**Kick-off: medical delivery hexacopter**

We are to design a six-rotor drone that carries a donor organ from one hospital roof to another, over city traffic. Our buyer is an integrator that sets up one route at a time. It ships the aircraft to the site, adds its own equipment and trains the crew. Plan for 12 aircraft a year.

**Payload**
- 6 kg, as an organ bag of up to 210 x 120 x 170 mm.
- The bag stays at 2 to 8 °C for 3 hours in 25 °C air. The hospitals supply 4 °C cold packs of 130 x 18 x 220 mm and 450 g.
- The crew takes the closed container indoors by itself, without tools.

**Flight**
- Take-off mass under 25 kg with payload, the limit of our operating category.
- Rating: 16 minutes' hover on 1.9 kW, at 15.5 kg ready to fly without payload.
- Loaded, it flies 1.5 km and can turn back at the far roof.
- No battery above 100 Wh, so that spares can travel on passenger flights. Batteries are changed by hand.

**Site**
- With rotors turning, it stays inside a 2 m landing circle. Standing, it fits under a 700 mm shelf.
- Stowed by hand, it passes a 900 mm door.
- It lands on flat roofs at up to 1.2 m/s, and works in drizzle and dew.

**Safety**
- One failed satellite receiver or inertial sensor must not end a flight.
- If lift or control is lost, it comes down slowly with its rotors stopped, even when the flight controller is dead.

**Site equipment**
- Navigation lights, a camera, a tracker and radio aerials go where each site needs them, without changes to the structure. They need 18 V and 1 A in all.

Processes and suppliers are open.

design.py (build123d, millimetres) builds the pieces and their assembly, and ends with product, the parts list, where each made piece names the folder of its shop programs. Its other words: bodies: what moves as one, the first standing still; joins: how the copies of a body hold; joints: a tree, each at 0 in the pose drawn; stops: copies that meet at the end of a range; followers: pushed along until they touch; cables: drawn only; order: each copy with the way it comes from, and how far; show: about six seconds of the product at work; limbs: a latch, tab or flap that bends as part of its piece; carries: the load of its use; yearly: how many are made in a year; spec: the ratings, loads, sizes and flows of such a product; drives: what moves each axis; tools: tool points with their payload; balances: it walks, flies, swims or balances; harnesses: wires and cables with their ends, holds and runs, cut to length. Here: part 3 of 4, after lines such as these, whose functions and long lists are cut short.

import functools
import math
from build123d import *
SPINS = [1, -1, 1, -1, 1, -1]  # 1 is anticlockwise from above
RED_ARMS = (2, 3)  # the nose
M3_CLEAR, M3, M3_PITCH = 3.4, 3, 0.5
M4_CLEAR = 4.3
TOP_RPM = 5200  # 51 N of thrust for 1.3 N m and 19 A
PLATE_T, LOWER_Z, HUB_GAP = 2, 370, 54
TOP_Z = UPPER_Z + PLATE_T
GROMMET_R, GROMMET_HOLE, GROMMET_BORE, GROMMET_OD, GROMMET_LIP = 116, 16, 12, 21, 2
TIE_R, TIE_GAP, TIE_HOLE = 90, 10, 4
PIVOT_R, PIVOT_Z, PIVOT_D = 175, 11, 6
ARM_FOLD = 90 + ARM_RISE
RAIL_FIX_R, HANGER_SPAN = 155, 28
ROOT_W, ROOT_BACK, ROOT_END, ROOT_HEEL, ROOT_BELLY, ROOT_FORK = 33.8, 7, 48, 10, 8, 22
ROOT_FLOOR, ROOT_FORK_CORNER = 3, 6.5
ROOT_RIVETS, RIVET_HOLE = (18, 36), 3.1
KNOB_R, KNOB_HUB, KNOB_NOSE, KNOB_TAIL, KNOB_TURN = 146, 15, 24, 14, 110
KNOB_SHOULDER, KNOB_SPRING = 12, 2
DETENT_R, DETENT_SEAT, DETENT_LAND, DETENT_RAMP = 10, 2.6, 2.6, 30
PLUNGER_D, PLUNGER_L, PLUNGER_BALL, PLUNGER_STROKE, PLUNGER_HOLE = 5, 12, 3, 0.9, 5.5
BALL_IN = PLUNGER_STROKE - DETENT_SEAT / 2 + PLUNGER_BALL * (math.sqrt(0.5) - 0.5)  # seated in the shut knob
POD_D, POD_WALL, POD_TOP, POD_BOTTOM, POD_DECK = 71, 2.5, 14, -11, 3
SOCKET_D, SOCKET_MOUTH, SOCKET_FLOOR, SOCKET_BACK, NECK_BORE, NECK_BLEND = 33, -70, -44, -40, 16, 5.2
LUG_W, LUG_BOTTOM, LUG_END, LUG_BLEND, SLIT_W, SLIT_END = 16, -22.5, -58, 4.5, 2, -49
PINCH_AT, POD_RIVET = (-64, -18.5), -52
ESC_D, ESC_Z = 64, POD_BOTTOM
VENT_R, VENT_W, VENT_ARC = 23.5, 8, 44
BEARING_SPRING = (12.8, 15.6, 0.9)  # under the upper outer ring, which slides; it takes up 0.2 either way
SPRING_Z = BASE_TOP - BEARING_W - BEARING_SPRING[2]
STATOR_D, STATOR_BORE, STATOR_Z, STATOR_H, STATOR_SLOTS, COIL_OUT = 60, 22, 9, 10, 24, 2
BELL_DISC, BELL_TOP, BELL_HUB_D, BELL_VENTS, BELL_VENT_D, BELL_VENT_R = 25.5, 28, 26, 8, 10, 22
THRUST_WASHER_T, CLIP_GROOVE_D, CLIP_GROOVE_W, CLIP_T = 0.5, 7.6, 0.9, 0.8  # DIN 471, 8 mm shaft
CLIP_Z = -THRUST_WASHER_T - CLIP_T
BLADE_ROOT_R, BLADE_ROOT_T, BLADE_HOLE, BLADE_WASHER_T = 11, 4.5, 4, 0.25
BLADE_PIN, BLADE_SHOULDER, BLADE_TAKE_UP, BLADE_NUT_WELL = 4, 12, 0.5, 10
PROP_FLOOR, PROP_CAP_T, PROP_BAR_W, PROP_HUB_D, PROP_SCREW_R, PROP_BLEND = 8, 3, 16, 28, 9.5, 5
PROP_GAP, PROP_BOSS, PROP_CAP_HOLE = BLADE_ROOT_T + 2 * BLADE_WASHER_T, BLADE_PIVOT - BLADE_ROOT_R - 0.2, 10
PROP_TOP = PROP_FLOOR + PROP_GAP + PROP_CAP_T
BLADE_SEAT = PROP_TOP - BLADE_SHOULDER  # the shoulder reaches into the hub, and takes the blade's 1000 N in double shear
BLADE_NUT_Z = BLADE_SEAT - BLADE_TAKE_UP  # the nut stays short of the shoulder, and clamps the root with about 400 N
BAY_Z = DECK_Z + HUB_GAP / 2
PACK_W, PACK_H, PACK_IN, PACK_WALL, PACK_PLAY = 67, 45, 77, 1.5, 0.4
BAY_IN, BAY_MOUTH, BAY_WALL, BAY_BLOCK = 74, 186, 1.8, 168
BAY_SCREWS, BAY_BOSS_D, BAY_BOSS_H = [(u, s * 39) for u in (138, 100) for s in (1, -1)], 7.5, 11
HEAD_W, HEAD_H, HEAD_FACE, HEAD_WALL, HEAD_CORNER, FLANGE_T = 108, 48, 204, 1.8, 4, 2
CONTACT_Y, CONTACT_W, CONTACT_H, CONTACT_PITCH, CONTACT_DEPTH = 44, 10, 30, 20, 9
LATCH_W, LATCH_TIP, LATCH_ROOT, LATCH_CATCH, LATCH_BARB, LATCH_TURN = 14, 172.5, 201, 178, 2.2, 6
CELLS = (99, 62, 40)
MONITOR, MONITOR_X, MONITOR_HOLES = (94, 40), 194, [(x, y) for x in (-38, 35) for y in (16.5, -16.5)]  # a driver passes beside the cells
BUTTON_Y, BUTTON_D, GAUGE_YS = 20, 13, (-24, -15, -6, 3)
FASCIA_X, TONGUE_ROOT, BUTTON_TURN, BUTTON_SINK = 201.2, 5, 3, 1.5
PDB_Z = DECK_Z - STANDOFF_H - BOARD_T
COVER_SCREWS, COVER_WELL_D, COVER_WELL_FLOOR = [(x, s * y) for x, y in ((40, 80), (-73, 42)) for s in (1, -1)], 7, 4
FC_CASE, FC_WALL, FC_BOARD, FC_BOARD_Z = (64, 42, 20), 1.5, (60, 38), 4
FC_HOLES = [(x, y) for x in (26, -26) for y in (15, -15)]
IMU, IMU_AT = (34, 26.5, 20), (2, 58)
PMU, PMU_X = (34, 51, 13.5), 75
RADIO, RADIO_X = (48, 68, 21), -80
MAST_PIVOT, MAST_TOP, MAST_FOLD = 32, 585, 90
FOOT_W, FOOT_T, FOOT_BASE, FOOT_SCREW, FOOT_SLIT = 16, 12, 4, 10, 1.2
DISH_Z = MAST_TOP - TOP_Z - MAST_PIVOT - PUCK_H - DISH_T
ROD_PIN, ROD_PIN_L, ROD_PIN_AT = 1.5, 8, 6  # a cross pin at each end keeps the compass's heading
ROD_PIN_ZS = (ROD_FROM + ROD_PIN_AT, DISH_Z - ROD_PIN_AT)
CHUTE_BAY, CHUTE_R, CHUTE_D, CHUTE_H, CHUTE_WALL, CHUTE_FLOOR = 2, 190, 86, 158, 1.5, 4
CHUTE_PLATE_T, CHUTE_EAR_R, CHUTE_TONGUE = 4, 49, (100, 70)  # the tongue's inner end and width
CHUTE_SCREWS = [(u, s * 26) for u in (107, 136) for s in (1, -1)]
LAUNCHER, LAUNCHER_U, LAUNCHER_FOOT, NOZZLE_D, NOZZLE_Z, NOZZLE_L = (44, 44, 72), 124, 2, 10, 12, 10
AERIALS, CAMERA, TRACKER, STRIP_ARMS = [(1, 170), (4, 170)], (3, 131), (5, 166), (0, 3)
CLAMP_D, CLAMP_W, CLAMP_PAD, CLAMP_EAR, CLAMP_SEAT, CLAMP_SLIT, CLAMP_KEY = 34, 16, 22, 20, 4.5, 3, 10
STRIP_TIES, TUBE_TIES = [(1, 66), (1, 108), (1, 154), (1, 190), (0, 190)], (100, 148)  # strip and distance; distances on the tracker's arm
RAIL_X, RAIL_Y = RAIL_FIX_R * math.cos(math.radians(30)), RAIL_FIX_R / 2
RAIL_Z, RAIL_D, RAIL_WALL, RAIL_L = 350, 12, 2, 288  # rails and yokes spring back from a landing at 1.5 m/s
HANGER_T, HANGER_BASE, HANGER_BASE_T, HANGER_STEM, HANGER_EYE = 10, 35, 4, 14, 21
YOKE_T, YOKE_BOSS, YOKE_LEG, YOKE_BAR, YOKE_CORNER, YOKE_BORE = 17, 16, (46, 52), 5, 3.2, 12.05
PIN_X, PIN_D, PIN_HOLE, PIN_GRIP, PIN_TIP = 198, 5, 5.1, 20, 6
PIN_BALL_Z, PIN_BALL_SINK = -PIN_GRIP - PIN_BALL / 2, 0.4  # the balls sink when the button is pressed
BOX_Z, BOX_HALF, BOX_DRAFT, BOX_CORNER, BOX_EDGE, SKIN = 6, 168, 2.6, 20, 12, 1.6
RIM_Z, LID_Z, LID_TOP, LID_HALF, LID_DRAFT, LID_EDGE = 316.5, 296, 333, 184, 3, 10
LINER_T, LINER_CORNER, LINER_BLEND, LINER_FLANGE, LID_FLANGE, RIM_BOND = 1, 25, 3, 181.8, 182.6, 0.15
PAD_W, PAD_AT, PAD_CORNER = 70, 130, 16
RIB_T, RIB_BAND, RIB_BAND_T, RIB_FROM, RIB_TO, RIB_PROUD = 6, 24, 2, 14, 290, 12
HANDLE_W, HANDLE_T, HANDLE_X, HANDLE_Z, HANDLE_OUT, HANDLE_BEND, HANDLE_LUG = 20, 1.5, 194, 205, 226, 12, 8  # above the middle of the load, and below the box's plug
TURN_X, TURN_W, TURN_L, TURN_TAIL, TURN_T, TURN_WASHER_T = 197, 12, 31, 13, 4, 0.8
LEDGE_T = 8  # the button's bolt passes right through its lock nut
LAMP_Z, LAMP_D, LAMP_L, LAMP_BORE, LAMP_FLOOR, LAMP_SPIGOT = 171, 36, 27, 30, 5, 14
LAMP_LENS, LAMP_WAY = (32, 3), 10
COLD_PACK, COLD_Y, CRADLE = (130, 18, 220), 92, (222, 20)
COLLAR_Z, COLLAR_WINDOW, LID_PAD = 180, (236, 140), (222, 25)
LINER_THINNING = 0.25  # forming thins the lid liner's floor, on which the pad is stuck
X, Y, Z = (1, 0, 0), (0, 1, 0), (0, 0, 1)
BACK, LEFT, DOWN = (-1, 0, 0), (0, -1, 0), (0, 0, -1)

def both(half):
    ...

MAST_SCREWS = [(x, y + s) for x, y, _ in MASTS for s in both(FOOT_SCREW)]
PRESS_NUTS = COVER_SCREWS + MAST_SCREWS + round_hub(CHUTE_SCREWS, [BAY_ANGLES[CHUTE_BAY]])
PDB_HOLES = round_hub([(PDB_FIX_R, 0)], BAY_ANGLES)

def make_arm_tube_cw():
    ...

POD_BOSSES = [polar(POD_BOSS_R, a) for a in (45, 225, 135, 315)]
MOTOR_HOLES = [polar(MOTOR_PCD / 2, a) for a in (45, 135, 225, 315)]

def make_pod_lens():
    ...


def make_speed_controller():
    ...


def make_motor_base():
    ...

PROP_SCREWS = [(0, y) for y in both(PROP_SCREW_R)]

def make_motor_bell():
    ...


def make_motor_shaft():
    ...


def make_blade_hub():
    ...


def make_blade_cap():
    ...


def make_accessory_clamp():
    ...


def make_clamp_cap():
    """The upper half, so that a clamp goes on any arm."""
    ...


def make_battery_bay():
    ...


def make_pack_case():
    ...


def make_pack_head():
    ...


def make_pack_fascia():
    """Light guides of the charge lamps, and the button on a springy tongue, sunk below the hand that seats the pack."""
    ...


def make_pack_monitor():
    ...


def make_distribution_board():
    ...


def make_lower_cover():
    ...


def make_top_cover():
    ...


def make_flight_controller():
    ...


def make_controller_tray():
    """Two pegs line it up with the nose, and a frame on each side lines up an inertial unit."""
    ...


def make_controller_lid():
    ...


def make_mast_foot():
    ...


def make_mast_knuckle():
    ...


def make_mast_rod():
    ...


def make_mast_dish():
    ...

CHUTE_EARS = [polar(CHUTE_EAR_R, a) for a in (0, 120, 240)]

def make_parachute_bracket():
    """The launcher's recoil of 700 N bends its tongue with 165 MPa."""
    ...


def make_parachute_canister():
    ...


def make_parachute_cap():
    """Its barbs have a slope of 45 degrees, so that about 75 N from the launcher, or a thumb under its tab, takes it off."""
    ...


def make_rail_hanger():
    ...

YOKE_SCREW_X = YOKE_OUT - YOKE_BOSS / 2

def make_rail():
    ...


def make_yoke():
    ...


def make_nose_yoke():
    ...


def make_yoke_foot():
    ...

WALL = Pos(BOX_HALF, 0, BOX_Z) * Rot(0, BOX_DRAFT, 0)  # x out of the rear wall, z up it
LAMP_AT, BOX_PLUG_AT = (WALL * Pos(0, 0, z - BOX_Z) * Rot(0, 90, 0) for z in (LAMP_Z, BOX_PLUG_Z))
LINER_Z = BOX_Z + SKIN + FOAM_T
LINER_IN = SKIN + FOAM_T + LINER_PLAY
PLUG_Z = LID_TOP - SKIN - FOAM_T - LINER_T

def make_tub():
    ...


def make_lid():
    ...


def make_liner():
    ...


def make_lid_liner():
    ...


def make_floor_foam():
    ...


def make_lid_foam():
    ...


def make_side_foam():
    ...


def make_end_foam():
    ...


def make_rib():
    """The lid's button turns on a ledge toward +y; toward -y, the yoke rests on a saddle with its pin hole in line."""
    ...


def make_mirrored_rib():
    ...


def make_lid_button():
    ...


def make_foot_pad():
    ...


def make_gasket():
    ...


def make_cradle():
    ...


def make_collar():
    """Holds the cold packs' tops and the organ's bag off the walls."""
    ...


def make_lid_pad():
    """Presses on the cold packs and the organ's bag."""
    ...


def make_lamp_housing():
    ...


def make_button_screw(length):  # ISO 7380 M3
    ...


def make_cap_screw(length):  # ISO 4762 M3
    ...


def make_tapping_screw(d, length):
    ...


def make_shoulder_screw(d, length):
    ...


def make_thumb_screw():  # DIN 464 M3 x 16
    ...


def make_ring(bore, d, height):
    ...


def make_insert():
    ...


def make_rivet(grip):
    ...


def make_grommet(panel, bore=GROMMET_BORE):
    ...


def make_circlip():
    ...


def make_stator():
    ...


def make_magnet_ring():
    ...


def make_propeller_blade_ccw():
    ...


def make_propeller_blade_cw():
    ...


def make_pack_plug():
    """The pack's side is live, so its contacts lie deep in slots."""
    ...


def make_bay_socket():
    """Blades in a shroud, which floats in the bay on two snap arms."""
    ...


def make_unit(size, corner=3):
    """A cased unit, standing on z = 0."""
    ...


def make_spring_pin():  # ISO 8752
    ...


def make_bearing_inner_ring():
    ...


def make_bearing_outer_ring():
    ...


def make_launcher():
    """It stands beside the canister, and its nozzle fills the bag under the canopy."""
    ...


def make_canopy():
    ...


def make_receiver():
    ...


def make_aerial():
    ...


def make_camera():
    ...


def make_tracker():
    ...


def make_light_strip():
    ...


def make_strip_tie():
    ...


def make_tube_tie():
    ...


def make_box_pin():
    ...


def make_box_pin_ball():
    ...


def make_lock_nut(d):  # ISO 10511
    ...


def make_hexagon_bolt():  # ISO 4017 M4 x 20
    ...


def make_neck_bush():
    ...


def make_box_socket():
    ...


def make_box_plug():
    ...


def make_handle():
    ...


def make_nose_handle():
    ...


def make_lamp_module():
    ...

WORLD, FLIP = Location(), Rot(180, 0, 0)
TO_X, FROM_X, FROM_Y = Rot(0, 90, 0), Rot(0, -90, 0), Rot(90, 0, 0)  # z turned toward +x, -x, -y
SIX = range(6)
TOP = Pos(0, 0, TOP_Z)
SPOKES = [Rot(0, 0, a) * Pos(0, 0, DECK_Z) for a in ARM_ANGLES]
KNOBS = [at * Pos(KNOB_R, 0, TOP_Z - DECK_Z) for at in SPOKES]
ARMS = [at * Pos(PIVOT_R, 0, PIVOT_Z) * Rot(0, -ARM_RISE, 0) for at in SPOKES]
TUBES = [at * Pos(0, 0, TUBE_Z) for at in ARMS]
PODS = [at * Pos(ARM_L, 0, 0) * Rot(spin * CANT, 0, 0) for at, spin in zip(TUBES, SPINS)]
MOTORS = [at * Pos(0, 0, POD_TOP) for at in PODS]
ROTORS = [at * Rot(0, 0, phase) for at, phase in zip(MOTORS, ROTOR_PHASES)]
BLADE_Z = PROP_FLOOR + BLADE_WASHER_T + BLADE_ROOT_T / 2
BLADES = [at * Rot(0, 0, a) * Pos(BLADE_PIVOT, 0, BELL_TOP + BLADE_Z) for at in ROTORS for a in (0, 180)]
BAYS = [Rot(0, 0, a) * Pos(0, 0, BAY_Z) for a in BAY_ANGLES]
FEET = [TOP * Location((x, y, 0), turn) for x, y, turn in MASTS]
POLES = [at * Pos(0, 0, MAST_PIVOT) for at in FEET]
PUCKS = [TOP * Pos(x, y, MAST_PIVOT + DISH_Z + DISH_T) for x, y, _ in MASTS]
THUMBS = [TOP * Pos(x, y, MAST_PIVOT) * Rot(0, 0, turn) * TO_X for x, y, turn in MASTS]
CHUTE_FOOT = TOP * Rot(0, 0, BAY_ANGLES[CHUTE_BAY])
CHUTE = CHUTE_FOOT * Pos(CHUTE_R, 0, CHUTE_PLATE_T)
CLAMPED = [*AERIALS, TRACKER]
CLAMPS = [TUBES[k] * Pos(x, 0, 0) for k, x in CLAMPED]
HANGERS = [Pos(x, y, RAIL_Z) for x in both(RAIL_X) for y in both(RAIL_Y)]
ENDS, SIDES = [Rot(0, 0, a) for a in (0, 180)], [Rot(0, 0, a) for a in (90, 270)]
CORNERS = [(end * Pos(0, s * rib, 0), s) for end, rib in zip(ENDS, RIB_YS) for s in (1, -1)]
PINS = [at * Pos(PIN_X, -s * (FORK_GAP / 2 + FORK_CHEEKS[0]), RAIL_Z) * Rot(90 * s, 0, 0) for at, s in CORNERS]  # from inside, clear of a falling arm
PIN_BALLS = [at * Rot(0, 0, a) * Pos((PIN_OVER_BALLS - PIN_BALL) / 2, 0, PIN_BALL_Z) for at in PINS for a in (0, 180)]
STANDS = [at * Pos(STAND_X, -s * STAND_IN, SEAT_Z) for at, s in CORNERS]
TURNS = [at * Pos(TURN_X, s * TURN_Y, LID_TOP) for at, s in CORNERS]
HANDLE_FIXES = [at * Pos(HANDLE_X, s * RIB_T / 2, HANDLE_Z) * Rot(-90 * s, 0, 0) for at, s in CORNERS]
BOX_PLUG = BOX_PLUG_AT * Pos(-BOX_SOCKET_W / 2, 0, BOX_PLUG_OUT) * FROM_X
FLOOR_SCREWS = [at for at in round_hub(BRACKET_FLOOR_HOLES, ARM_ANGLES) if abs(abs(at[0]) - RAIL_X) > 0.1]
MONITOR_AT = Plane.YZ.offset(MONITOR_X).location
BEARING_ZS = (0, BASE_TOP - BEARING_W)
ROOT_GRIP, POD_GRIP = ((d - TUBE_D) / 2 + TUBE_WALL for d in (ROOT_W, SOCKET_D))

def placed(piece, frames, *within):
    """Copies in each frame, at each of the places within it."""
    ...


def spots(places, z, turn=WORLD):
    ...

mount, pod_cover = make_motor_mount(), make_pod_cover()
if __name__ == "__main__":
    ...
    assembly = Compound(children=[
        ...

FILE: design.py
        *placed(make_arm_tube_cw(), TUBES[1::2]),  # Arm tube CW
        *placed(make_rivet(ROOT_GRIP), TUBES, *[Pos(x, s * ROOT_W / 2, 0) * Rot(-90 * s, 0, 0) for x in ROOT_RIVETS for s in (1, -1)]),  # Root rivet
        *placed(make_rivet(POD_GRIP), PODS, Pos(POD_RIVET, 0, SOCKET_D / 2)),  # Mount rivet
        *placed(mount, [PODS[k] for k in SIX if k not in RED_ARMS]),  # Motor mount
        *placed(mount, [PODS[k] for k in RED_ARMS]),  # Red motor mount
        *placed(make_neck_bush(), PODS, Pos(SOCKET_FLOOR, 0, 0) * FROM_X),  # Neck bush
        *placed(make_cap_screw(16), PODS, Pos(PINCH_AT[0], -LUG_W / 2, PINCH_AT[1]) * FROM_Y),  # Pinch screw
        *placed(make_speed_controller(), PODS, Pos(0, 0, ESC_Z)),  # Speed controller
        *placed(make_button_screw(8), PODS, *spots(POD_BOSSES[:2], ESC_Z, FLIP)),  # Pod board screw
        *placed(make_pod_lens(), PODS),  # Pod lens
        *placed(pod_cover, [PODS[k] for k in SIX if k not in RED_ARMS], Pos(0, 0, POD_BOTTOM)),  # Pod cover
        *placed(pod_cover, [PODS[k] for k in RED_ARMS], Pos(0, 0, POD_BOTTOM)),  # Red pod cover
        *placed(make_button_screw(12), PODS, *spots(POD_BOSSES[2:], POD_BOTTOM - 4, FLIP)),  # Pod cover screw
        *placed(make_motor_base(), MOTORS),  # Motor base
        *placed(make_cap_screw(8), MOTORS, *spots(MOTOR_HOLES, -POD_DECK, FLIP)),  # Motor screw
        *placed(make_stator(), MOTORS),  # Stator
        *placed(make_bearing_outer_ring(), MOTORS, *[Pos(0, 0, z) for z in BEARING_ZS]),  # Bearing outer ring
        *placed(make_bearing_inner_ring(), ROTORS, *[Pos(0, 0, z) for z in BEARING_ZS]),  # Bearing inner ring
        *placed(make_ring(*BEARING_SPRING), MOTORS, Pos(0, 0, SPRING_Z)),  # Bearing wave washer
        *placed(make_motor_shaft(), ROTORS),  # Motor shaft
        *placed(make_motor_bell(), ROTORS),  # Motor bell
        *placed(make_magnet_ring(), ROTORS),  # Magnet ring
        *placed(make_ring(8.1, 10.5, THRUST_WASHER_T), ROTORS, Pos(0, 0, -THRUST_WASHER_T)),  # Thrust washer
        *placed(make_circlip(), ROTORS, Pos(0, 0, CLIP_Z)),  # Circlip
        *placed(make_blade_hub(), ROTORS, Pos(0, 0, BELL_TOP)),  # Blade hub
        *placed(make_blade_cap(), ROTORS, Pos(0, 0, BELL_TOP + PROP_FLOOR + PROP_GAP)),  # Blade cap
        *placed(make_button_screw(20), ROTORS, *spots(PROP_SCREWS, BELL_TOP + PROP_TOP)),  # Hub screw
        *placed(make_propeller_blade_ccw(), [at for i, at in enumerate(BLADES) if SPINS[i // 2] > 0]),  # Propeller blade CCW
        *placed(make_propeller_blade_cw(), [at for i, at in enumerate(BLADES) if SPINS[i // 2] < 0]),  # Propeller blade CW
        *placed(make_ring(4.1, 15, BLADE_WASHER_T), BLADES, Pos(0, 0, -BLADE_ROOT_T / 2 - BLADE_WASHER_T), Pos(0, 0, BLADE_ROOT_T / 2)),  # Friction washer
        *placed(make_shoulder_screw(BLADE_PIN, BLADE_SHOULDER), BLADES, Pos(0, 0, BLADE_SEAT - BLADE_Z)),  # Blade pivot
        *placed(make_lock_nut(M3), BLADES, Pos(0, 0, BLADE_NUT_Z - BLADE_Z) * FLIP),  # Blade nut
        *placed(make_accessory_clamp(), CLAMPS),  # Accessory clamp
        *placed(make_clamp_cap(), CLAMPS),  # Clamp cap
        *placed(make_tapping_screw(2.9, 13), CLAMPS, *spots([(0, y) for y in both(CLAMP_EAR)], CLAMP_SEAT)),  # Clamp screw
        *placed(make_aerial(), CLAMPS[:2], Pos(0, 0, -CLAMP_PAD)),  # Aerial
        TUBES[CAMERA[0]] * Pos(CAMERA[1], 0, 0) * make_camera(),  # Camera-1
        CLAMPS[2] * Pos(0, 0, -CLAMP_PAD) * make_tracker(),  # Tracker-1
        *placed(make_light_strip(), [TUBES[k] for k in STRIP_ARMS]),  # Light strip
        *placed(make_strip_tie(), [TUBES[STRIP_ARMS[i]] * Pos(x, 0, 0) for i, x in STRIP_TIES]),  # Strip tie
        *placed(make_tube_tie(), [TUBES[TRACKER[0]] * Pos(x, 0, 0) for x in TUBE_TIES]),  # Tube tie
        *placed(make_battery_bay(), BAYS),  # Battery bay
        *placed(make_tapping_screw(2.9, 9.5), BAYS, *spots(BAY_SCREWS, LOWER_Z - BAY_Z, FLIP)),  # Bay lower screw
        *placed(make_tapping_screw(2.9, 9.5), BAYS, *spots(BAY_SCREWS[:2], TOP_Z - BAY_Z)),  # Bay upper screw
        *placed(make_bay_socket(), BAYS, Pos(0, CONTACT_Y, 0)),  # Bay socket
        *placed(make_pack_case(), BAYS),  # Pack case
        *placed(make_unit(CELLS, 2), BAYS, Pos(PACK_IN + PACK_WALL + CELLS[0] / 2, 0, PACK_WALL - PACK_H / 2)),  # Cell stack
        *placed(make_pack_head(), BAYS),  # Pack head
        *placed(make_pack_fascia(), BAYS),  # Pack fascia
        *placed(make_pack_monitor(), BAYS, MONITOR_AT),  # Pack monitor
        *placed(make_tapping_screw(2.2, 6.5), [at * MONITOR_AT for at in BAYS], *spots(MONITOR_HOLES, 0, FLIP)),  # Monitor screw
        *placed(make_pack_plug(), BAYS, Pos(0, CONTACT_Y, 0)),  # Pack plug
        Pos(0, 0, PDB_Z) * make_distribution_board(),  # Distribution board-1
        *placed(make_button_screw(6), spots(PDB_HOLES[0::2], PDB_Z, FLIP)),  # Hub board screw
        Pos(0, 0, LOWER_Z) * make_lower_cover(),  # Lower cover-1
        *placed(make_button_screw(10), spots(PDB_HOLES[1::2], PDB_Z - 3, FLIP)),  # Lower cover screw
        TOP * make_controller_tray(),  # Controller tray-1
        TOP * Pos(0, 0, FC_BOARD_Z) * make_flight_controller(),  # Flight controller-1
        TOP * make_controller_lid(),  # Controller lid-1
        *placed(make_tapping_screw(2.2, 9.5), spots(FC_HOLES, TOP_Z + FC_BOARD_Z / 2, FLIP)),  # Controller screw
        *placed(make_unit(IMU), spots([(IMU_AT[0], y) for y in both(IMU_AT[1])], TOP_Z)),  # Inertial unit
        TOP * Pos(PMU_X, 0, 0) * make_unit(PMU),  # Power module-1
        TOP * Pos(RADIO_X, 0, 0) * make_unit(RADIO),  # Radio-1
        TOP * make_top_cover(),  # Top cover-1
        *placed(make_button_screw(8), spots(COVER_SCREWS, TOP_Z + COVER_WELL_FLOOR)),  # Top cover screw
        *placed(make_mast_foot(), FEET),  # Mast foot
        *placed(make_button_screw(8), spots(MAST_SCREWS, TOP_Z + FOOT_BASE)),  # Mast foot screw
        *placed(make_insert(), THUMBS, Pos(0, 0, -FOOT_W / 2) * FLIP),  # Mast insert
        *placed(make_thumb_screw(), THUMBS, Pos(0, 0, FOOT_W / 2)),  # Thumb screw
        *placed(make_mast_knuckle(), POLES),  # Mast knuckle
        *placed(make_mast_rod(), POLES),  # Mast rod
        *placed(make_spring_pin(), POLES, *[Pos(ROD_PIN_L / 2, 0, z) * TO_X for z in ROD_PIN_ZS]),  # Mast pin
        *placed(make_mast_dish(), POLES, Pos(0, 0, DISH_Z)),  # Mast dish
        *placed(make_receiver(), PUCKS),  # Satellite receiver
        CHUTE_FOOT * make_parachute_bracket(),  # Parachute bracket-1
        *placed(make_cap_screw(10), [CHUTE_FOOT], *spots(CHUTE_SCREWS, CHUTE_PLATE_T + LAUNCHER_FOOT)),  # Parachute bracket screw
        CHUTE * make_parachute_canister(),  # Parachute canister-1
        *placed(make_cap_screw(8), [CHUTE], *spots(CHUTE_EARS, CHUTE_FLOOR)),  # Canister screw
        CHUTE_FOOT * Pos(0, 0, CHUTE_PLATE_T) * make_launcher(),  # Launcher-1
        CHUTE * make_canopy(),  # Canopy-1
        CHUTE * Pos(0, 0, CHUTE_H) * make_parachute_cap(),  # Parachute cap-1
        *placed(make_rail_hanger(), HANGERS),  # Rail hanger
        *placed(make_cap_screw(12), HANGERS, *spots([(0, y) for y in both(HANGER_SPAN / 2)], LOWER_Z - RAIL_Z - HANGER_BASE_T, FLIP)),  # Hanger screw
        *placed(make_grommet(HANGER_T), HANGERS, Pos(-HANGER_T / 2, 0, 0) * TO_X),  # Damper bush
        *placed(make_rail(), spots([(0, y) for y in both(RAIL_Y)], RAIL_Z)),  # Rail
        ENDS[0] * Pos(0, 0, RAIL_Z) * make_yoke(),  # Yoke-1
        ENDS[1] * Pos(0, 0, RAIL_Z) * make_nose_yoke(),  # Nose yoke-1
        *placed(make_yoke_foot(), STANDS),  # Yoke foot
        *placed(make_button_screw(25), STANDS, Pos(0, 0, YOKE_T)),  # Yoke foot screw
        *placed(make_button_screw(25), ENDS, *spots([(YOKE_SCREW_X, y) for y in both(RAIL_Y)], RAIL_Z - YOKE_T / 2, FLIP)),  # Yoke screw
        *placed(make_lock_nut(M3), ENDS, *spots([(YOKE_SCREW_X, y) for y in both(RAIL_Y)], RAIL_Z + YOKE_T / 2)),  # Yoke nut
        *placed(make_box_pin(), PINS),  # Box pin
        *placed(make_box_pin_ball(), PIN_BALLS),  # Box pin ball
        make_tub(),  # Tub-1
        *placed(make_foot_pad(), spots([(x, y) for x in both(PAD_AT) for y in both(PAD_AT)], 0)),  # Foot pad
        Pos(0, 0, BOX_Z + SKIN) * make_floor_foam(),  # Floor foam-1
        *placed(make_side_foam(), SIDES, WALL),  # Side foam
        *placed(make_end_foam(), ENDS, WALL),  # End foam
        make_liner(),  # Liner-1
        Pos(0, 0, RIM_Z + LINER_T) * make_gasket(),  # Gasket-1
        Pos(0, 0, LINER_Z + LINER_T) * make_cradle(),  # Cradle-1
        Pos(0, 0, COLLAR_Z) * make_collar(),  # Collar-1
        *placed(make_unit(COLD_PACK, 6), spots([(0, y) for y in both(COLD_Y)], LINER_Z + LINER_T)),  # Cold pack
        WALL * Pos(-LINER_IN - LINER_T, 0, 240) * FROM_X * make_unit((50, 32, 10)),  # Temperature logger-1
        *placed(make_rib(), [at for at, s in CORNERS if s > 0]),  # Rib
        *placed(make_mirrored_rib(), [at for at, s in CORNERS if s < 0]),  # Mirrored rib
        ENDS[0] * Pos(0, 0, HANDLE_Z) * make_handle(),  # Handle-1
        ENDS[1] * Pos(0, 0, HANDLE_Z) * make_nose_handle(),  # Nose handle-1
        *placed(make_button_screw(12), HANDLE_FIXES),  # Handle screw
        *placed(make_lock_nut(M3), HANDLE_FIXES, Pos(0, 0, -RIB_T - HANDLE_T) * FLIP),  # Handle nut
        *placed(make_lid_button(), TURNS),  # Lid button
        *placed(make_ring(M4_CLEAR, 9, TURN_WASHER_T), TURNS, Pos(0, 0, TURN_T)),  # Button washer
        *placed(make_hexagon_bolt(), TURNS, Pos(0, 0, TURN_T + TURN_WASHER_T)),  # Button screw
        *placed(make_lock_nut(4), TURNS, Pos(0, 0, -LEDGE_T) * FLIP),  # Button nut
        make_lid(),  # Lid-1
        Pos(0, 0, PLUG_Z + LINER_T) * make_lid_foam(),  # Lid foam-1
        make_lid_liner(),  # Lid liner-1
        Pos(0, 0, PLUG_Z + LINER_THINNING - LID_PAD[1]) * make_lid_pad(),  # Lid pad-1
        LAMP_AT * make_lamp_housing(),  # Lamp housing-1
        LAMP_AT * Pos(0, 0, LAMP_FLOOR) * make_lamp_module(),  # Lamp module-1
        LAMP_AT * Pos(0, 0, LAMP_L - LAMP_LENS[1]) * make_ring(0, LAMP_LENS[0] - 0.2, LAMP_LENS[1]),  # Lamp glass-1
        BOX_PLUG_AT * make_box_socket(),  # Box socket-1
        BOX_PLUG * make_box_plug(),  # Box plug-1
    ])


# ---- The product

def nth(name, k, each=1):
    """The copies of a piece that belong to station k."""
    return [f"{name}-{k * each + i + 1}" for i in range(each)]


def one(name, k):
    return f"{name}-{k + 1}"


def every(name, count):
    return nth(name, 0, count)


def point(frame, *at):
    return [round(v, 3) for v in (frame * Pos(*at)).position]


def way(frame, *along):
    return [round(v, 6) for v in (frame * Pos(*along)).position - frame.position]


def coloured(name, k):
    arms = [i for i in SIX if (i in RED_ARMS) == (k in RED_ARMS)]
    return one(f"Red {name.lower()}" if k in RED_ARMS else name, arms.index(k))


def handed(name, k, each=1):
    return nth(f"{name} {'CCW' if SPINS[k] > 0 else 'CW'}", k // 2, each)


def put(copies, frame=WORLD, along=Z, travel=40):
    return {"put": [copies] if isinstance(copies, str) else copies, "from": way(frame, *along), "travel": travel}


def group(name, first, *steps):
    return {"group": name, "steps": [{"put": [first]}, *steps]}


def joint(name, kind, on, frame, axis, **more):
    return {"name": name, "type": kind, "on": on, "moves": name, "at": point(frame, 0, 0, 0), "axis": way(frame, *axis), **more}


def made(material, finish, *names):
    return {name: {"folder": name.lower().removeprefix("red ").replace(" ", "_"), "material": material, "finish": finish} for name in names}


def standard(size, *names, finish="blackened steel"):
    return {name: {"bought": size, "finish": finish} for name in names}


def unit(name, material, finish, grams, **more):
    return {"bought": name, "material": material, "finish": finish, "grams": grams, **more}


def shoulder_screw(d, length, grams):
    thread, pitch, neck, reach, norm = {4: (3, 0.5, 1.5, 7, ""), 6: (5, 0.8, 2.4, 9.5, "ISO 7379, ")}[d]
    return unit(f"shoulder screw {d} x {length}, M{thread}, {norm}12.9", "alloy steel 12.9", "blackened steel", grams,
                threads=[{"male": True, "d": thread, "pitch": pitch, "from": [0, 0, -neck], "to": [0, 0, -reach]}])


BLACK, CARBON, ANODISED = "#1b1c1e plastic", "#232629 plastic", "#191a1c anodised"
MOTOR = "frameless brushless outrunner motor 6010, 130 KV, 12S, 25 A"
PLUNGER = "ball plunger M5 x 12, slot, steel, 6 to 12 N"
LOCK_PIN = "ball lock pin 5 x 20, round head, stainless, 10 kN double shear"

PIECES = {
    **made("aluminium 7075-T6", "#232629 anodised", "Lower plate", "Upper plate"),
    **made("aluminium 6061-T6", ANODISED, "Hinge bracket", "Arm root", "Motor mount", "Motor base", "Motor bell", "Blade hub", "Blade cap", "Rail hanger", "Yoke foot", "Mast rod",
           "Lamp housing", "Lid button"),
    **made("aluminium 6061-T6", "#a3192b anodised", "Red motor mount"),
    **made("aluminium 7075-T6", ANODISED, "Arm tube CCW", "Arm tube CW", "Rail", "Yoke", "Nose yoke", "Parachute bracket"),
    **made("stainless steel 303", "stainless steel", "Motor shaft"),
    **made("PA12", BLACK, "Pod cover", "Accessory clamp", "Clamp cap", "Battery bay", "Pack case", "Pack head", "Lower cover", "Top cover", "Controller tray", "Controller lid", "Mast foot",
           "Mast knuckle", "Mast dish", "Parachute canister", "Parachute cap"),
    **made("PA12", CARBON, "Rib", "Mirrored rib"),
    **made("PA12", "#d8281c plastic", "Lock knob"),
    **made("PA12", "#a3192b plastic", "Red pod cover"),
    **made("resin", "clear", "Pack fascia"),
    **made("acrylic", "clear", "Pod lens"),
    **made("FR4", "black", "Speed controller", "Pack monitor", "Distribution board", "Flight controller"),
    **made("PC", CARBON, "Tub", "Lid"),
    **made("PETG", "white plastic", "Liner", "Lid liner"),
    **made("foam", "#d9cfa8 plastic", "Floor foam", "Side foam", "End foam", "Lid foam"),  # rigid polyurethane of 40 kg/m3
    **made("foam", "grey plastic", "Cradle", "Collar", "Lid pad"),  # washable closed-cell EVA
    **made("rubber EPDM", "black rubber", "Foot pad"),
    **made("foam", "grey rubber", "Gasket"),  # soft silicone foam that pushes with 15 kPa
    # Every screw in a metal thread that has no lock nut is set with medium threadlocker; the thumb screws are not.
    **standard("ISO7380 M3x6", "Hub board screw"),
    **standard("ISO7380 M3x8", "Lower plate screw", "Upper plate screw", "Pod board screw", "Top cover screw", "Mast foot screw"),
    **standard("ISO7380 M3x10", "Lower cover screw"),
    **standard("ISO7380 M3x12", "Pod cover screw", "Handle screw"),
    **standard("ISO7380 M3x25", "Yoke screw", "Yoke foot screw"),
    **standard("ISO7380 M3x20", "Hub screw", finish="stainless steel"),
    **standard("ISO4762 M3x8", "Motor screw", "Canister screw", finish="stainless steel"),
    **standard("ISO4762 M3x10", "Parachute bracket screw", finish="stainless steel"),
    **standard("ISO4762 M3x12", "Hanger screw", finish="stainless steel"),
    **standard("ISO4762 M3x16", "Pinch screw", finish="stainless steel"),
    **standard("TAPPING 2.9x9.5", "Bay lower screw", "Bay upper screw"),
    **standard("TAPPING 2.9x13", "Clamp screw"),
    **standard("TAPPING 2.2x6.5", "Monitor screw"),
    **standard("TAPPING 2.2x9.5", "Controller screw"),
    **standard("CLINCH M3", "Press nut", finish="zinc steel"),  # nut and standoff are the knurled, broaching kind for hard sheet
    **standard("STANDOFF M3x6", "Standoff", finish="zinc steel"),
    **standard("INSERT M3x4", "Mast insert", finish="brass"),
    **standard("ISO4035 M5", "Pivot nut"),
    **standard("ISO10511 M3", "Yoke nut", "Blade nut", "Handle nut"),
    **standard("ISO2338 3x8", "Bracket dowel", finish="stainless steel"),
    **standard("ISO10511 M4", "Button nut"),
    **standard("ISO4017 M4x20", "Button screw"),
    **standard("NYLON M4", "Button washer", finish=BLACK),

    "Knob wave washer": unit("multi-turn wave spring washer 7 x 10, free height 4, 18 N at 2", "spring steel", "blackened spring steel", 0.15),
    "Bearing wave washer": unit("wave spring washer for bearing 625, 15.6 x 12.8 x 0.2, 20 N", "spring steel", "bright steel", 0.098, flexible=True),
    "Lock plunger": unit(PLUNGER, "mild steel", "blackened steel", 1.4, threads=[{"male": True, "d": PLUNGER_D, "pitch": 0.8, "from": [0, 0, -PLUNGER_L], "to": [0, 0, 0]}]),
    "Plunger ball": unit(PLUNGER, "hardened steel", "hardened steel", 0.11),
    "Mast pin": unit("slotted spring pin ISO 8752 1.5 x 8, heavy duty, 1.58 kN", "spring steel", "blackened spring steel", 0.066, flexible=True),
    **{f"Propeller blade {hand}": unit(f"folding propeller blade 21 x 7 inch {hand}, moulded carbon fibre, steel-bushed 4 mm eye, 7000 rpm, one of a balanced pair",
                                       "carbon fibre composite", BLACK, 29) for hand in ("CCW", "CW")},
    **standard("BEARING 688", "Bearing outer ring", "Bearing inner ring", finish="bright steel"),
    "Arm pivot": shoulder_screw(6, 40, 12.6),
    "Knob screw": shoulder_screw(PIVOT_D, KNOB_SHOULDER, 6.4),
    "Blade pivot": shoulder_screw(BLADE_PIN, BLADE_SHOULDER, 2.3),
    "Thumb screw": unit("knurled thumb screw M3 x 16, DIN 464", "stainless steel 303", "blackened steel", 4, threads=[{"male": True, "d": 3, "pitch": 0.5, "from": [0, 0, 0], "to": [0, 0, -16]}]),
    "Root rivet": unit("blind rivet 3 x 8, dome, aluminium, grip 3.5 to 5", "aluminium AlMg3.5", "aluminium", 0.37, set=True),
    "Mount rivet": unit("blind rivet 3 x 6, dome, aluminium, grip 1.5 to 3.5", "aluminium AlMg3.5", "aluminium", 0.33, set=True),
    "Plate grommet": unit("rubber grommet for a 16 mm hole, 16 x 12, 2 mm panel", "rubber", "black rubber", 1.4, flexible=True),
    "Root grommet": unit("rubber grommet for a 16 mm hole, 16 x 7, 3 mm panel", "rubber", "black rubber", 2.1, flexible=True),
    "Neck bush": unit("flanged plain bush 14 x 16 x 12, flange 22, plastic", "filled pa6 with solid lubricant", "dark grey plastic", 1.08),  # keeps the leads off the metal
    "Damper bush": unit("anti-vibration rubber grommet 16 x 12, 10 mm panel, 50 Shore A", "rubber NR", "black rubber", 2.2, flexible=True),
    "Thrust washer": unit("brass shim washer 8 x 10.5 x 0.5", "brass", "brass", 0.15),
    "Circlip": unit("shaft circlip DIN 471 8 x 0.8, groove 7.6 x 0.9", "spring steel", "blackened spring steel", 0.235, flexible=True),
    "Friction washer": unit("nylon shim washer 4.1 x 15 x 0.25", "PA6", "white plastic", 0.05),
    **dict.fromkeys(("Strip tie", "Tube tie"), unit("cable tie 3.6 x 140", "PA6", "white plastic", 0.5, flexible=True)),
    "Box pin": unit(LOCK_PIN, "stainless steel 304", "stainless steel", 11),
    "Box pin ball": unit(LOCK_PIN, "stainless steel 420", "stainless steel", 0.017),
    "Stator": unit(MOTOR, "electrical steel and copper", "copper", 105),
    "Magnet ring": unit(MOTOR, "steel and NdFeB", "black paint", 55),
    "Cell stack": unit("lithium polymer cell stack 6S, 22.2 V 4500 mAh, with balance lead and 10k NTC thermistor", "lithium polymer", "aluminium", 500),
    "Pack plug": unit("blade battery plug, recessed female contacts, 2 power and 3 signal, 40 A 60 V", "PBT and gilded copper", BLACK, 7),
    "Bay socket": unit("blade battery socket, shrouded, floating snap-in mount, 2 power and 3 signal contacts, 40 A 60 V, with leads", "PBT and gilded copper", BLACK, 9),
    "Inertial unit": unit("inertial measurement unit with barometer, CAN, 5 V 1 W", "aluminium", "grey paint", 40),
    "Power module": unit("DC-DC power module, 11 to 52 V in, 5 V 3 A out", "aluminium", "grey paint", 45),
    "Radio": unit("2.4 GHz control and video radio, 5 V 5 W", "aluminium", "dark grey paint", 70),
    "Satellite receiver": unit("GNSS receiver with compass, CAN, 5 V 0.5 W", "ABS", "#c9cbcc plastic", 42),
    "Aerial": unit("2.4 GHz paddle aerial with coax lead", "ABS", BLACK, 14),
    "Camera": unit("wireless downward camera with adhesive saddle, 18 V 3 W", "ABS", BLACK, 28),
    "Tracker": unit("satellite tracker with whip aerial, 18 V 2 W", "ABS", BLACK, 40),
    "Light strip": unit("self-adhesive LED navigation light strip, 18 V 4 W", "silicone", "#c4cccb plastic", 12),
    "Launcher": unit("parachute gas launcher with its own battery, fall sensor and stop radio", "aluminium", "dark grey paint", 260),
    "Canopy": unit("parachute canopy, 3 m, for 25 kg, press-packed with its ejection bag in a 0.83 litre sleeve", "nylon fabric", "#b9bcb4 plastic", 520),
    "Cold pack": unit("phase-change cold pack, 4 C", "HDPE", "#3b7fc4 plastic", 450, prop=True),
    "Temperature logger": unit("self-contained temperature logger", "ABS", "grey plastic", 18),
    "Handle": unit("nylon webbing handle 20 x 1.5, 216 long, eyelet for M3 at each end, 500 N", "nylon fabric", BLACK, 6, flexible=True),
    "Nose handle": unit("nylon webbing handle 20 x 1.5, 201 long, eyelet for M3 at each end, 500 N", "nylon fabric", BLACK, 6, flexible=True),
    "Lamp module": unit("LED spot module with reflector, 18 V 3 W", "aluminium", "chrome", 8),
    "Lamp glass": unit("frosted glass disc 31.8 x 3", "glass", "white", 6),
    "Box socket": unit("angled M8 panel socket, 3 pins, push-pull", "PA6", BLACK, 10),
    "Box plug": unit("moulded M8 cable plug, 3 pins, push-pull", "TPU", BLACK, 5),
}

BODIES, JOINS, JOINTS, STOPS, LIMBS, FOLLOWERS, DRIVES = {"hub": ["Lower plate-1"]}, [], [], [], [], [], []
YOKES, RIBS = ["Yoke-1", "Nose yoke-1"], [one(name, i) for i in range(2) for name in ("Rib", "Mirrored rib")]
CLAMPED_UNITS = ["Aerial-1", "Aerial-2", "Tracker-1"]
PLUG_PULL, PIN_PULL, BOX_DROP = 12, PIN_GRIP + PIN_TIP + 2, 480
PINS_OUT = {"box plug": PLUG_PULL, **{f"box pin {i + 1}": PIN_PULL for i in range(4)}}
BOX_OFF = {**PINS_OUT, "box": BOX_DROP}

for k in SIX:
    n = k + 1
    tube, pod = handed("Arm tube", k)[0], coloured("Motor mount", k)
    BODIES[f"arm {n}"] = [tube, pod, coloured("Pod cover", k), *nth("Root rivet", k, 4), *nth("Motor screw", k, 4),
                          *(one(name, k) for name in ("Arm root", "Root grommet", "Neck bush", "Mount rivet", "Pinch screw", "Speed controller", "Pod lens", "Motor base", "Stator", "Bearing wave washer")),
                          *(copy for name in ("Pod board screw", "Pod cover screw", "Bearing outer ring") for copy in nth(name, k, 2))]
    BODIES[f"rotor {n}"] = [*(one(name, k) for name in ("Motor shaft", "Motor bell", "Magnet ring", "Thrust washer", "Circlip", "Blade hub", "Blade cap")), *nth("Friction washer", k, 4),
                            *(copy for name in ("Bearing inner ring", "Hub screw", "Blade pivot", "Blade nut") for copy in nth(name, k, 2))]
    BODIES[f"lock {n}"], BODIES[f"detent {n}"] = [one("Lock knob", k)], [one("Plunger ball", k)]
    BODIES[f"battery {n}"] = [*(one(name, k) for name in ("Pack case", "Cell stack", "Pack head", "Pack fascia", "Pack monitor", "Pack plug")), *nth("Monitor screw", k, 4)]
    JOINS += [[tube, one("Arm root", k), "glue"], [pod, tube, "clamp"], [one("Neck bush", k), pod, "press"], [one("Pod lens", k), pod, "glue"], [one("Stator", k), one("Motor base", k), "glue"],
              [one("Magnet ring", k), one("Motor bell", k), "glue"], [one("Motor shaft", k), one("Motor bell", k), "press"],
              [nth("Bearing outer ring", k, 2)[0], one("Motor base", k), "press"], *([ring, one("Motor shaft", k), "press"] for ring in nth("Bearing inner ring", k, 2)),
              *([dowel, one("Hinge bracket", k), "press"] for dowel in nth("Bracket dowel", k, 2)),
              [one("Standoff", k), "Lower plate-1", "press"], [one("Bay socket", k), one("Battery bay", k), "snap"], [one("Cell stack", k), one("Pack case", k), "glue"],
              [one("Pack head", k), one("Pack case", k), "glue"], [one("Pack fascia", k), one("Pack head", k), "glue"], [one("Pack plug", k), one("Pack monitor", k), "solder"]]
    JOINTS += [joint(f"lock {n}", "hinge", "hub", KNOBS[k], Z, range=[0, KNOB_TURN], holds_by=[one("Knob wave washer", k), one("Lock knob", k)]),
               joint(f"detent {n}", "slide", "hub", KNOBS[k] * Pos(DETENT_R, 0, 0), DOWN, range=[round(at - BALL_IN, 2) for at in (0, PLUNGER_STROKE)]),
               joint(f"arm {n}", "hinge", "hub", ARMS[k], Y, range=[0, ARM_FOLD], after={f"lock {n}": KNOB_TURN, **BOX_OFF}, lifted=True, holds_by=[one("Lock knob", k), one("Arm root", k)]),
               joint(f"rotor {n}", "hinge", f"arm {n}", MOTORS[k], Z),
               joint(f"battery {n}", "slide", "hub", BAYS[k] * Pos(BAY_MOUTH, 0, 0), X, range=[0, BAY_MOUTH - PACK_IN + 5], comes_out=True, after={f"latch {n}": LATCH_TURN},
                     holds_by=[one("Pack head", k), one("Battery bay", k)])]
    for i, copy in enumerate(handed("Propeller blade", k, 2)):
        name = f"blade {n}{'ab'[i]}"
        BODIES[name] = [copy]
        JOINTS.append(joint(name, "hinge", f"rotor {n}", BLADES[2 * k + i], Z, range=[-91, 91], holds_by=[nth("Friction washer", k, 4)[2 * i + 1], copy]))
    STOPS += [{"joint": f"arm {n}", "at": at, "between": [one("Arm root", k), one("Hinge bracket", k)]} for at in (0, ARM_FOLD)]
    FOLLOWERS.append({"joint": f"detent {n}", "between": [one("Plunger ball", k), one("Lock knob", k)], "toward": -1})
    LIMBS.append({"name": f"latch {n}", "of": one("Pack head", k), "at": point(BAYS[k], LATCH_ROOT - 1, (HEAD_WALL - HEAD_W) / 2, 0), "axis": DOWN, "range": [0, LATCH_TURN],
                  "box": [[LATCH_TIP - 1, -HEAD_W / 2 - LATCH_BARB - 1, -LATCH_W / 2 - 0.5], [LATCH_ROOT - 1, 2.5 - HEAD_W / 2, LATCH_W / 2 + 0.5]]})
    LIMBS.append({"name": f"button {n}", "of": one("Pack fascia", k), "at": point(BAYS[k], FASCIA_X + 0.4, TONGUE_ROOT + 0.5, 0), "axis": Z, "range": [0, BUTTON_TURN],
                  "box": [[FASCIA_X - 0.5, TONGUE_ROOT + 0.5, -BUTTON_D], [HEAD_FACE + 1, BUTTON_Y + BUTTON_D, BUTTON_D]]})  # its last 0.3 mm press the switch
    DRIVES.append({"joint": f"rotor {n}", "by": [one("Stator", k), one("Magnet ring", k)], "rated": 1.2, "peak": 1.8, "speed": 6 * TOP_RPM, "brake": False})

for i, ((k, _), copy) in enumerate(zip(CLAMPED, CLAMPED_UNITS)):
    BODIES[f"arm {k + 1}"] += [one("Accessory clamp", i), one("Clamp cap", i), *nth("Clamp screw", i, 2), copy]
    JOINS += [[one("Accessory clamp", i), handed("Arm tube", k)[0], "clamp"], [copy, one("Accessory clamp", i), "glue"]]
for i, k in enumerate(STRIP_ARMS):
    BODIES[f"arm {k + 1}"].append(one("Light strip", i))
    JOINS.append([one("Light strip", i), handed("Arm tube", k)[0], "glue"])
for i, (strip, _) in enumerate(STRIP_TIES):
    BODIES[f"arm {STRIP_ARMS[strip] + 1}"].append(one("Strip tie", i))
    JOINS.append([one("Strip tie", i), one("Light strip", strip), "tie"])
for tie in every("Tube tie", len(TUBE_TIES)):
    BODIES[f"arm {TRACKER[0] + 1}"].append(tie)
    JOINS.append([tie, handed("Arm tube", TRACKER[0])[0], "tie"])
BODIES[f"arm {CAMERA[0] + 1}"].append("Camera-1")
JOINS.append(["Camera-1", handed("Arm tube", CAMERA[0])[0], "glue"])

for i in range(3):
    pole = [one(name, i) for name in ("Mast knuckle", "Mast rod", "Mast dish", "Satellite receiver")]
    JOINS += [[upper, lower, "glue"] for lower, upper in zip(pole, pole[1:])] + [[one("Mast insert", i), one("Mast foot", i), "press"]]  # the insert is melted in
    JOINS += [[pin, one("Mast rod", i), "press"] for pin in nth("Mast pin", i, 2)]
    BODIES[f"mast {i + 1}"] = pole + nth("Mast pin", i, 2)
    JOINTS.append(joint(f"mast {i + 1}", "hinge", "hub", POLES[i], BACK, range=[0, MAST_FOLD], holds_by=[one("Mast foot", i), one("Mast knuckle", i)]))

FOAMS = ["Floor foam-1", *every("Side foam", 2), *every("End foam", 2)]
BODIES["box"] = ["Tub-1", *FOAMS, "Liner-1", "Gasket-1", "Cradle-1", "Collar-1", *every("Cold pack", 2), "Temperature logger-1", "Lamp housing-1", "Lamp module-1", "Lamp glass-1", "Box socket-1",
                 *RIBS, "Handle-1", "Nose handle-1",
                 *(copy for name in ("Foot pad", "Button washer", "Button screw", "Button nut", "Handle screw", "Handle nut") for copy in every(name, 4))]
BODIES["lid"] = ["Lid-1", "Lid foam-1", "Lid liner-1", "Lid pad-1"]
JOINTS.append(joint("box", "slide", "hub", Pos(0, 0, RAIL_Z), DOWN, range=[0, BOX_DROP], comes_out=True, lifted=True, after=PINS_OUT, holds_by=["Box pin-1", "Yoke-1"]))
BODIES["box plug"] = ["Box plug-1"]
JOINTS.append(joint("box plug", "slide", "hub", BOX_PLUG, Z, range=[0, PLUG_PULL], loose=True))  # it latches in the box's socket, and stays on the aircraft's lead
for i, (_, side) in enumerate(CORNERS):
    BODIES[f"box pin {i + 1}"], BODIES[f"lid button {i + 1}"] = [one("Box pin", i)], [one("Lid button", i)]
    JOINS += [[RIBS[i], "Tub-1", "glue"], [one("Foot pad", i), "Tub-1", "glue"]]
    balls = {f"pin ball {i + 1}{letter}": copy for letter, copy in zip("ab", nth("Box pin ball", i, 2))}
    BODIES |= {name: [copy] for name, copy in balls.items()}
    JOINTS += [joint(f"box pin {i + 1}", "slide", "hub", PINS[i], Z, range=[0, PIN_PULL], comes_out=True, after=dict.fromkeys(balls, PIN_BALL_SINK), holds_by=[one("Box pin ball", 2 * i), YOKES[i // 2]]),
               *(joint(name, "slide", f"box pin {i + 1}", at, BACK, range=[0, PIN_BALL_SINK], holds_by=[one("Box pin", i), copy]) for (name, copy), at in zip(balls.items(), PIN_BALLS[2 * i:])),
               joint(f"lid button {i + 1}", "hinge", "box", TURNS[i], (0, 0, -side), range=[0, 90], holds_by=[one("Button washer", i), one("Lid button", i)])]
JOINTS.append(joint("lid", "slide", "box", Pos(0, 0, LID_TOP), Z, range=[0, 80], comes_out=True, lifted=True, after={**BOX_OFF, **{f"lid button {i + 1}": 90 for i in range(4)}},
                    holds_by=["Lid button-1", "Lid-1"]))
JOINS += [*([copy, "Tub-1", "glue"] for copy in (*FOAMS, "Liner-1", "Lamp housing-1", "Box socket-1")), *([copy, "Liner-1", "glue"] for copy in ("Floor foam-1", "Gasket-1", "Cradle-1", "Collar-1")),
          ["Temperature logger-1", "Liner-1", "glue"],  # hook-and-loop tape, so that it comes out to be read
          *([copy, "Liner-1", "rests"] for copy in every("Cold pack", 2)), *([copy, "Lamp housing-1", "glue"] for copy in ("Lamp module-1", "Lamp glass-1")),
          *([copy, "Lid foam-1", "glue"] for copy in ("Lid-1", "Lid liner-1")), *([nut, "Upper plate-1", "press"] for nut in every("Press nut", len(PRESS_NUTS))),
          *([copy, "Upper plate-1", "glue"] for copy in ("Controller tray-1", "Power module-1", "Radio-1", *every("Inertial unit", 2))),  # adhesive pads
          ["Lid pad-1", "Lid liner-1", "glue"], ["Parachute cap-1", "Parachute canister-1", "snap"]]


def arm_steps(k):
    n, arm, pod = k + 1, ARMS[k], PODS[k]
    bearings = list(zip(nth("Bearing outer ring", k, 2), nth("Bearing inner ring", k, 2)))
    rivets = nth("Root rivet", k, 4)
    fittings = []
    for i in (i for i, (on, _) in enumerate(CLAMPED) if on == k):
        fittings += [put(one("Accessory clamp", i), arm, DOWN), put(one("Clamp cap", i), arm), put(nth("Clamp screw", i, 2), arm), put(CLAMPED_UNITS[i], arm, DOWN)]
    if k in STRIP_ARMS:
        fittings += [put(one("Light strip", STRIP_ARMS.index(k)), arm, LEFT),
                     {"put": [one("Strip tie", i) for i, (strip, _) in enumerate(STRIP_TIES) if STRIP_ARMS[strip] == k], "in_place": "tied"}]
    if k == CAMERA[0]:
        fittings.append(put("Camera-1", arm, DOWN))
    if k == TRACKER[0]:
        fittings.append({"put": every("Tube tie", len(TUBE_TIES)), "in_place": "tied"})
    return [
        group(f"bell {n}", one("Motor bell", k), put(one("Motor shaft", k), pod), put(one("Magnet ring", k), pod, DOWN),  # balanced to G2.5 before the bearing goes on
              put(list(bearings[1]), pod, DOWN)),
        group(f"motor {n}", one("Motor base", k), put(list(bearings[0]), pod, DOWN), put(one("Bearing wave washer", k), pod), put(one("Stator", k), pod), put(f"@bell {n}", pod),
              put(one("Thrust washer", k), pod, DOWN), put(one("Circlip", k), pod, DOWN)),
        group(f"mount {n}", coloured("Motor mount", k), put(one("Neck bush", k), arm, BACK)),
        group(f"boom {n}", one("Arm root", k), put(one("Root grommet", k), arm, BACK), put(handed("Arm tube", k), arm, X, 70), put(rivets[0::2], arm, Y), put(rivets[1::2], arm, LEFT),
              *fittings, put(f"@mount {n}", arm, X), put(one("Mount rivet", k), pod), put(one("Pinch screw", k), pod, LEFT), put(f"@motor {n}", pod),
              put(nth("Motor screw", k, 4), pod, DOWN), put(one("Pod lens", k), pod, DOWN), put(one("Speed controller", k), pod, DOWN), put(nth("Pod board screw", k, 2), pod, DOWN)),
        put(f"@boom {n}", arm, X, 60), put(one("Arm pivot", k), arm, LEFT, 55), put(one("Pivot nut", k), arm, Y, 15)]


def bracket_steps(k):
    fittings = (put(copies, along=DOWN, travel=70) for copies in ([one("Lock plunger", k), one("Plunger ball", k)], nth("Bracket dowel", k, 2)))
    return [group(f"bracket {k + 1}", one("Hinge bracket", k), *fittings), put(f"@bracket {k + 1}")]


def propeller_steps(k):
    """Stacked upside down on the bench, over its two pivots, and balanced before it goes on the motor."""
    pod, washers = PODS[k], nth("Friction washer", k, 4)
    stack = (washers[1::2], handed("Propeller blade", k, 2), washers[0::2], one("Blade hub", k), nth("Blade nut", k, 2))
    return [group(f"propeller {k + 1}", one("Blade cap", k), put(nth("Blade pivot", k, 2), pod), *(put(copies, pod, DOWN) for copies in stack)),
            put(f"@propeller {k + 1}", pod), put(nth("Hub screw", k, 2), pod)]


def battery_steps(k):
    """Plug and cells are soldered to the board while both its sides lie open."""
    n, bay = k + 1, BAYS[k]
    return [group(f"head {n}", one("Pack head", k), put(one("Pack fascia", k), bay, BACK)),
            group(f"pack {n}", one("Pack monitor", k), put(one("Pack plug", k), bay, BACK), put(one("Cell stack", k), bay, BACK), put(f"@head {n}", bay, X),
                  put(nth("Monitor screw", k, 4), bay, BACK, 130), put(one("Pack case", k), bay, BACK, 130)), put(f"@pack {n}", bay, X, 130)]


def mast_steps(i):
    return [group(f"pole {i + 1}", one("Mast knuckle", i), put(one("Mast rod", i)), put(one("Mast dish", i)), put(nth("Mast pin", i, 2), along=X), put(one("Satellite receiver", i))),
            put(one("Mast foot", i)), put(nth("Mast foot screw", i, 2), travel=50), put(one("Mast insert", i), THUMBS[i], DOWN, 8), put(f"@pole {i + 1}"),
            put(one("Thumb screw", i), THUMBS[i], Z, 18)]


ORDER = [
    {"put": ["Lower plate-1"]}, put(every("Standoff", 6)), put(every("Plate grommet", 6)),
    *(step for k in SIX for step in bracket_steps(k)), put(every("Lower plate screw", len(FLOOR_SCREWS)), along=DOWN),
    *(step for k in SIX for step in arm_steps(k)),
    put(every("Battery bay", 6), travel=80), put(every("Bay lower screw", 24), along=DOWN), *(put(one("Bay socket", k), BAYS[k], X) for k in SIX),
    put("Distribution board-1", along=DOWN), put(every("Hub board screw", 3), along=DOWN),
    *(put(copies, PODS[k], DOWN) for k in SIX for copies in (coloured("Pod cover", k), nth("Pod cover screw", k, 2))),
    group("upper deck", "Upper plate-1", put(every("Press nut", len(PRESS_NUTS)), along=DOWN)), put("@upper deck"), put(every("Upper plate screw", 24)), put(every("Bay upper screw", 12)),
    put(every("Lock knob", 6)), put(every("Knob wave washer", 6)), put(every("Knob screw", 6)),
    group("controller", "Controller tray-1", put("Flight controller-1"), put("Controller lid-1"), put(every("Controller screw", 4), along=DOWN)),
    put("@controller"), put(every("Inertial unit", 2)), put("Power module-1"), put("Radio-1"),
    *(step for i in range(3) for step in mast_steps(i)),
    group("parachute", "Parachute bracket-1", put("Parachute canister-1"), put(every("Canister screw", 3), travel=170), put("Canopy-1", travel=170), put("Launcher-1", CHUTE_FOOT, BACK, 60)),
    put("@parachute"), put(every("Parachute bracket screw", 4), travel=90), put("Parachute cap-1"),
    {"put": ["Top cover-1"], "path": [[0, 0, 62], [-60, -300, 0]]}, put(every("Top cover screw", 4)), put("Lower cover-1", along=DOWN), put(every("Lower cover screw", 3), along=DOWN),
    *(group(f"hanger {i + 1}", one("Rail hanger", i), put(one("Damper bush", i), along=X)) for i in range(4)),
    group("box mount", "Yoke-1", put(every("Rail", 2), along=BACK, travel=60), put("Nose yoke-1", along=BACK, travel=60), put(every("Yoke screw", 4), along=DOWN), put(every("Yoke nut", 4)),
          put(every("Yoke foot", 4), along=DOWN), put(every("Yoke foot screw", 4)), *(put(f"@hanger {i + 1}", along=(BACK, X)[i // 2], travel=18) for i in range(4))),
    put("@box mount", along=DOWN), put(every("Hanger screw", 8), along=DOWN),
    group("cover", "Lid-1", put("Lid foam-1", along=DOWN, travel=60), put("Lid liner-1", along=DOWN, travel=60), put("Lid pad-1", along=DOWN)),
    group("cold box", "Tub-1", put(every("Foot pad", 4), along=DOWN), *(put(RIBS[2 * i:2 * i + 2], ENDS[i] * WALL, X) for i in range(2)),
          *(put(copy, LAMP_AT) for copy in ("Lamp housing-1", "Lamp module-1", "Lamp glass-1", "Box socket-1")),
          *(put(copy, at, X) for copy, at in zip(("Handle-1", "Nose handle-1"), ENDS)), *(put(one("Handle screw", i), HANDLE_FIXES[i]) for i in range(4)),
          *(put(one("Handle nut", i), HANDLE_FIXES[i], DOWN, 15) for i in range(4)), put("Floor foam-1", travel=330),
          *(put(one("Side foam", i), SIDES[i] * WALL, Z, 330) for i in range(2)), *(put(one("End foam", i), ENDS[i] * WALL, Z, 330) for i in range(2)),
          put("Liner-1", travel=330), put("Gasket-1", travel=60), put("Cradle-1", travel=330), put("Collar-1", travel=150), put(every("Cold pack", 2), travel=330),
          put("Temperature logger-1", WALL, Z, 150), put("@cover", travel=90), *(put(every(name, 4)) for name in ("Lid button", "Button washer", "Button screw")), put(every("Button nut", 4), along=DOWN, travel=15)),
    put("@cold box", along=DOWN, travel=60), *(put([one("Box pin", i), *nth("Box pin ball", i, 2)], PINS[i]) for i in range(4)), put("Box plug-1", BOX_PLUG, Z, PLUG_PULL),
    *(step for k in SIX for step in propeller_steps(k)), *(step for k in SIX for step in battery_steps(k)),
]


def spin(turns):
    return {f"rotor {k + 1}": 360 * turns * SPINS[k] for k in SIX}


def stowed(share):
    """Masts down and blades together, as it is carried to the pad."""
    return {**{f"mast {i + 1}": share * MAST_FOLD for i in range(3)}, **{f"blade {k + 1}{side}": share * turn for k in SIX for side, turn in (("a", 80), ("b", -80))}}


def all_six(name, value):
    return {f"{name} {k + 1}": value for k in SIX}


SHOW = [{"move": stowed(1), "seconds": 0.7}, {"move": all_six("lock", KNOB_TURN), "seconds": 0.3}, {"move": all_six("arm", 30), "seconds": 0.6}, {"move": all_six("arm", 0), "seconds": 0.6},
        {"move": all_six("lock", 0), "seconds": 0.3}, {"move": stowed(0), "seconds": 0.7}, {"light": True, "seconds": 0.3}, {"move": spin(6), "seconds": 3.5, "steady": True}]


# ---- Wiring

def socket(board, ref, **more):
    return {"board": board, "ref": ref, **more}


def end(copy, by, frame, at, out, **more):
    return {"on": copy, "by": by, "at": point(frame, *at), "out": way(frame, *out), **more}


def hold(frame, at, along=X, **by):
    return {**by, "at": point(frame, *at), "along": way(frame, *along)}


def tape(copy, frame, at, along=X):
    return hold(frame, at, along, by="tape", on=copy)


def through(frame, *points):
    return [point(frame, *at) for at in points]


def pin_to_pin(a, b, size, *cores):
    """Each core is net, colour and amps, from pin 1 on."""
    return [[net, f"{a}.{pin}", f"{b}.{pin}", f"{size} {colour}", amps] for pin, (net, colour, amps) in enumerate(cores, 1) if net]


def lead(name, after, a, b, via, wires, cover=None, **holds):
    """A harness of one run."""
    run = ["a", *via, "b"]
    return {"name": name, "after": after, "ends": {"a": a, "b": b}, "holds": holds, "runs": [{"via": run, "cover": cover} if cover else run], "wires": wires}


def signals(nets, amps):
    return pin_to_pin("a", "b", "AWG28", *zip(nets, ("red", "white", "yellow", "black"), (amps, 0.02, 0.02, amps)))


def supply_pair(amps):
    return pin_to_pin("a", "b", "AWG28 silicone", ("AUX", "red", amps), ("GND", "black", amps))


HUB_BOARD, CONTROLLER, HUB_WIRED, DECK_WIRED = "Distribution board-1", "Flight controller-1", "Hub board screw-1", "Parachute cap-1"


def arm_harness(k):
    n, spoke, board = k + 1, SPOKES[k], one("Speed controller", k)
    return {"name": f"Arm {n}", "after": one("Pod lens", k),
            "ends": {"bus": socket(HUB_BOARD, f"J2{n}", after=HUB_WIRED), "hub": socket(HUB_BOARD, f"J3{n}", after=HUB_WIRED), "power": socket(board, "J1"), "pod": socket(board, "J2")},
            "holds": {"tie": hold(spoke, (TIE_R, 0, -PLATE_T - 3.4), tie="Lower plate-1", after=HUB_WIRED), "root": hold(TUBES[k], (ROOT_FLOOR / 2 - ROOT_BACK, 0, 0), by=one("Root grommet", k)),
                      "neck": hold(PODS[k], (SOCKET_MOUTH - 40, 0, 0))},
            "runs": [["bus", 25, "tie"], ["hub", 40, "tie"], ["neck", 112, *through(PODS[k], (SOCKET_FLOOR, 0, 2), (SOCKET_FLOOR + 14, 0, 3)), "power"], ["neck", 102, "pod"],
                     {"via": ["tie", 150, *through(spoke, (GROMMET_R, 0, -1), (GROMMET_R + 4, 0, 24)), "root", 305, "neck"], "cover": "braid"}],
            "wires": pin_to_pin("bus", "power", "AWG16 silicone", ("GND>RETURN", "black", 15), (f"ARM{n}>VBUS", "red", 15))
            + pin_to_pin("hub", "pod", "AWG28 silicone", (f"PWM{n}>PWM", "grey", 0.01), ("TELEMETRY", "grey", 0.01), ("GND>SIGNAL_0", "black", 0.01))}


def motor_leads(k):
    motor, board = MOTORS[k], one("Speed controller", k)
    coils = end(one("Stator", k), "lead", motor, (-VENT_R, 0, STATOR_Z - COIL_OUT), DOWN, row=way(motor, *Y), pitch=6)
    return lead(f"Motor {k + 1}", one("Pod lens", k), coils, socket(board, "J3"), [92, point(PODS[k], 0, 20, 5)],
                pin_to_pin("a", "b", "AWG16 silicone", ("U", "blue", 17), ("V", "red", 17), ("W", "black", 17)))
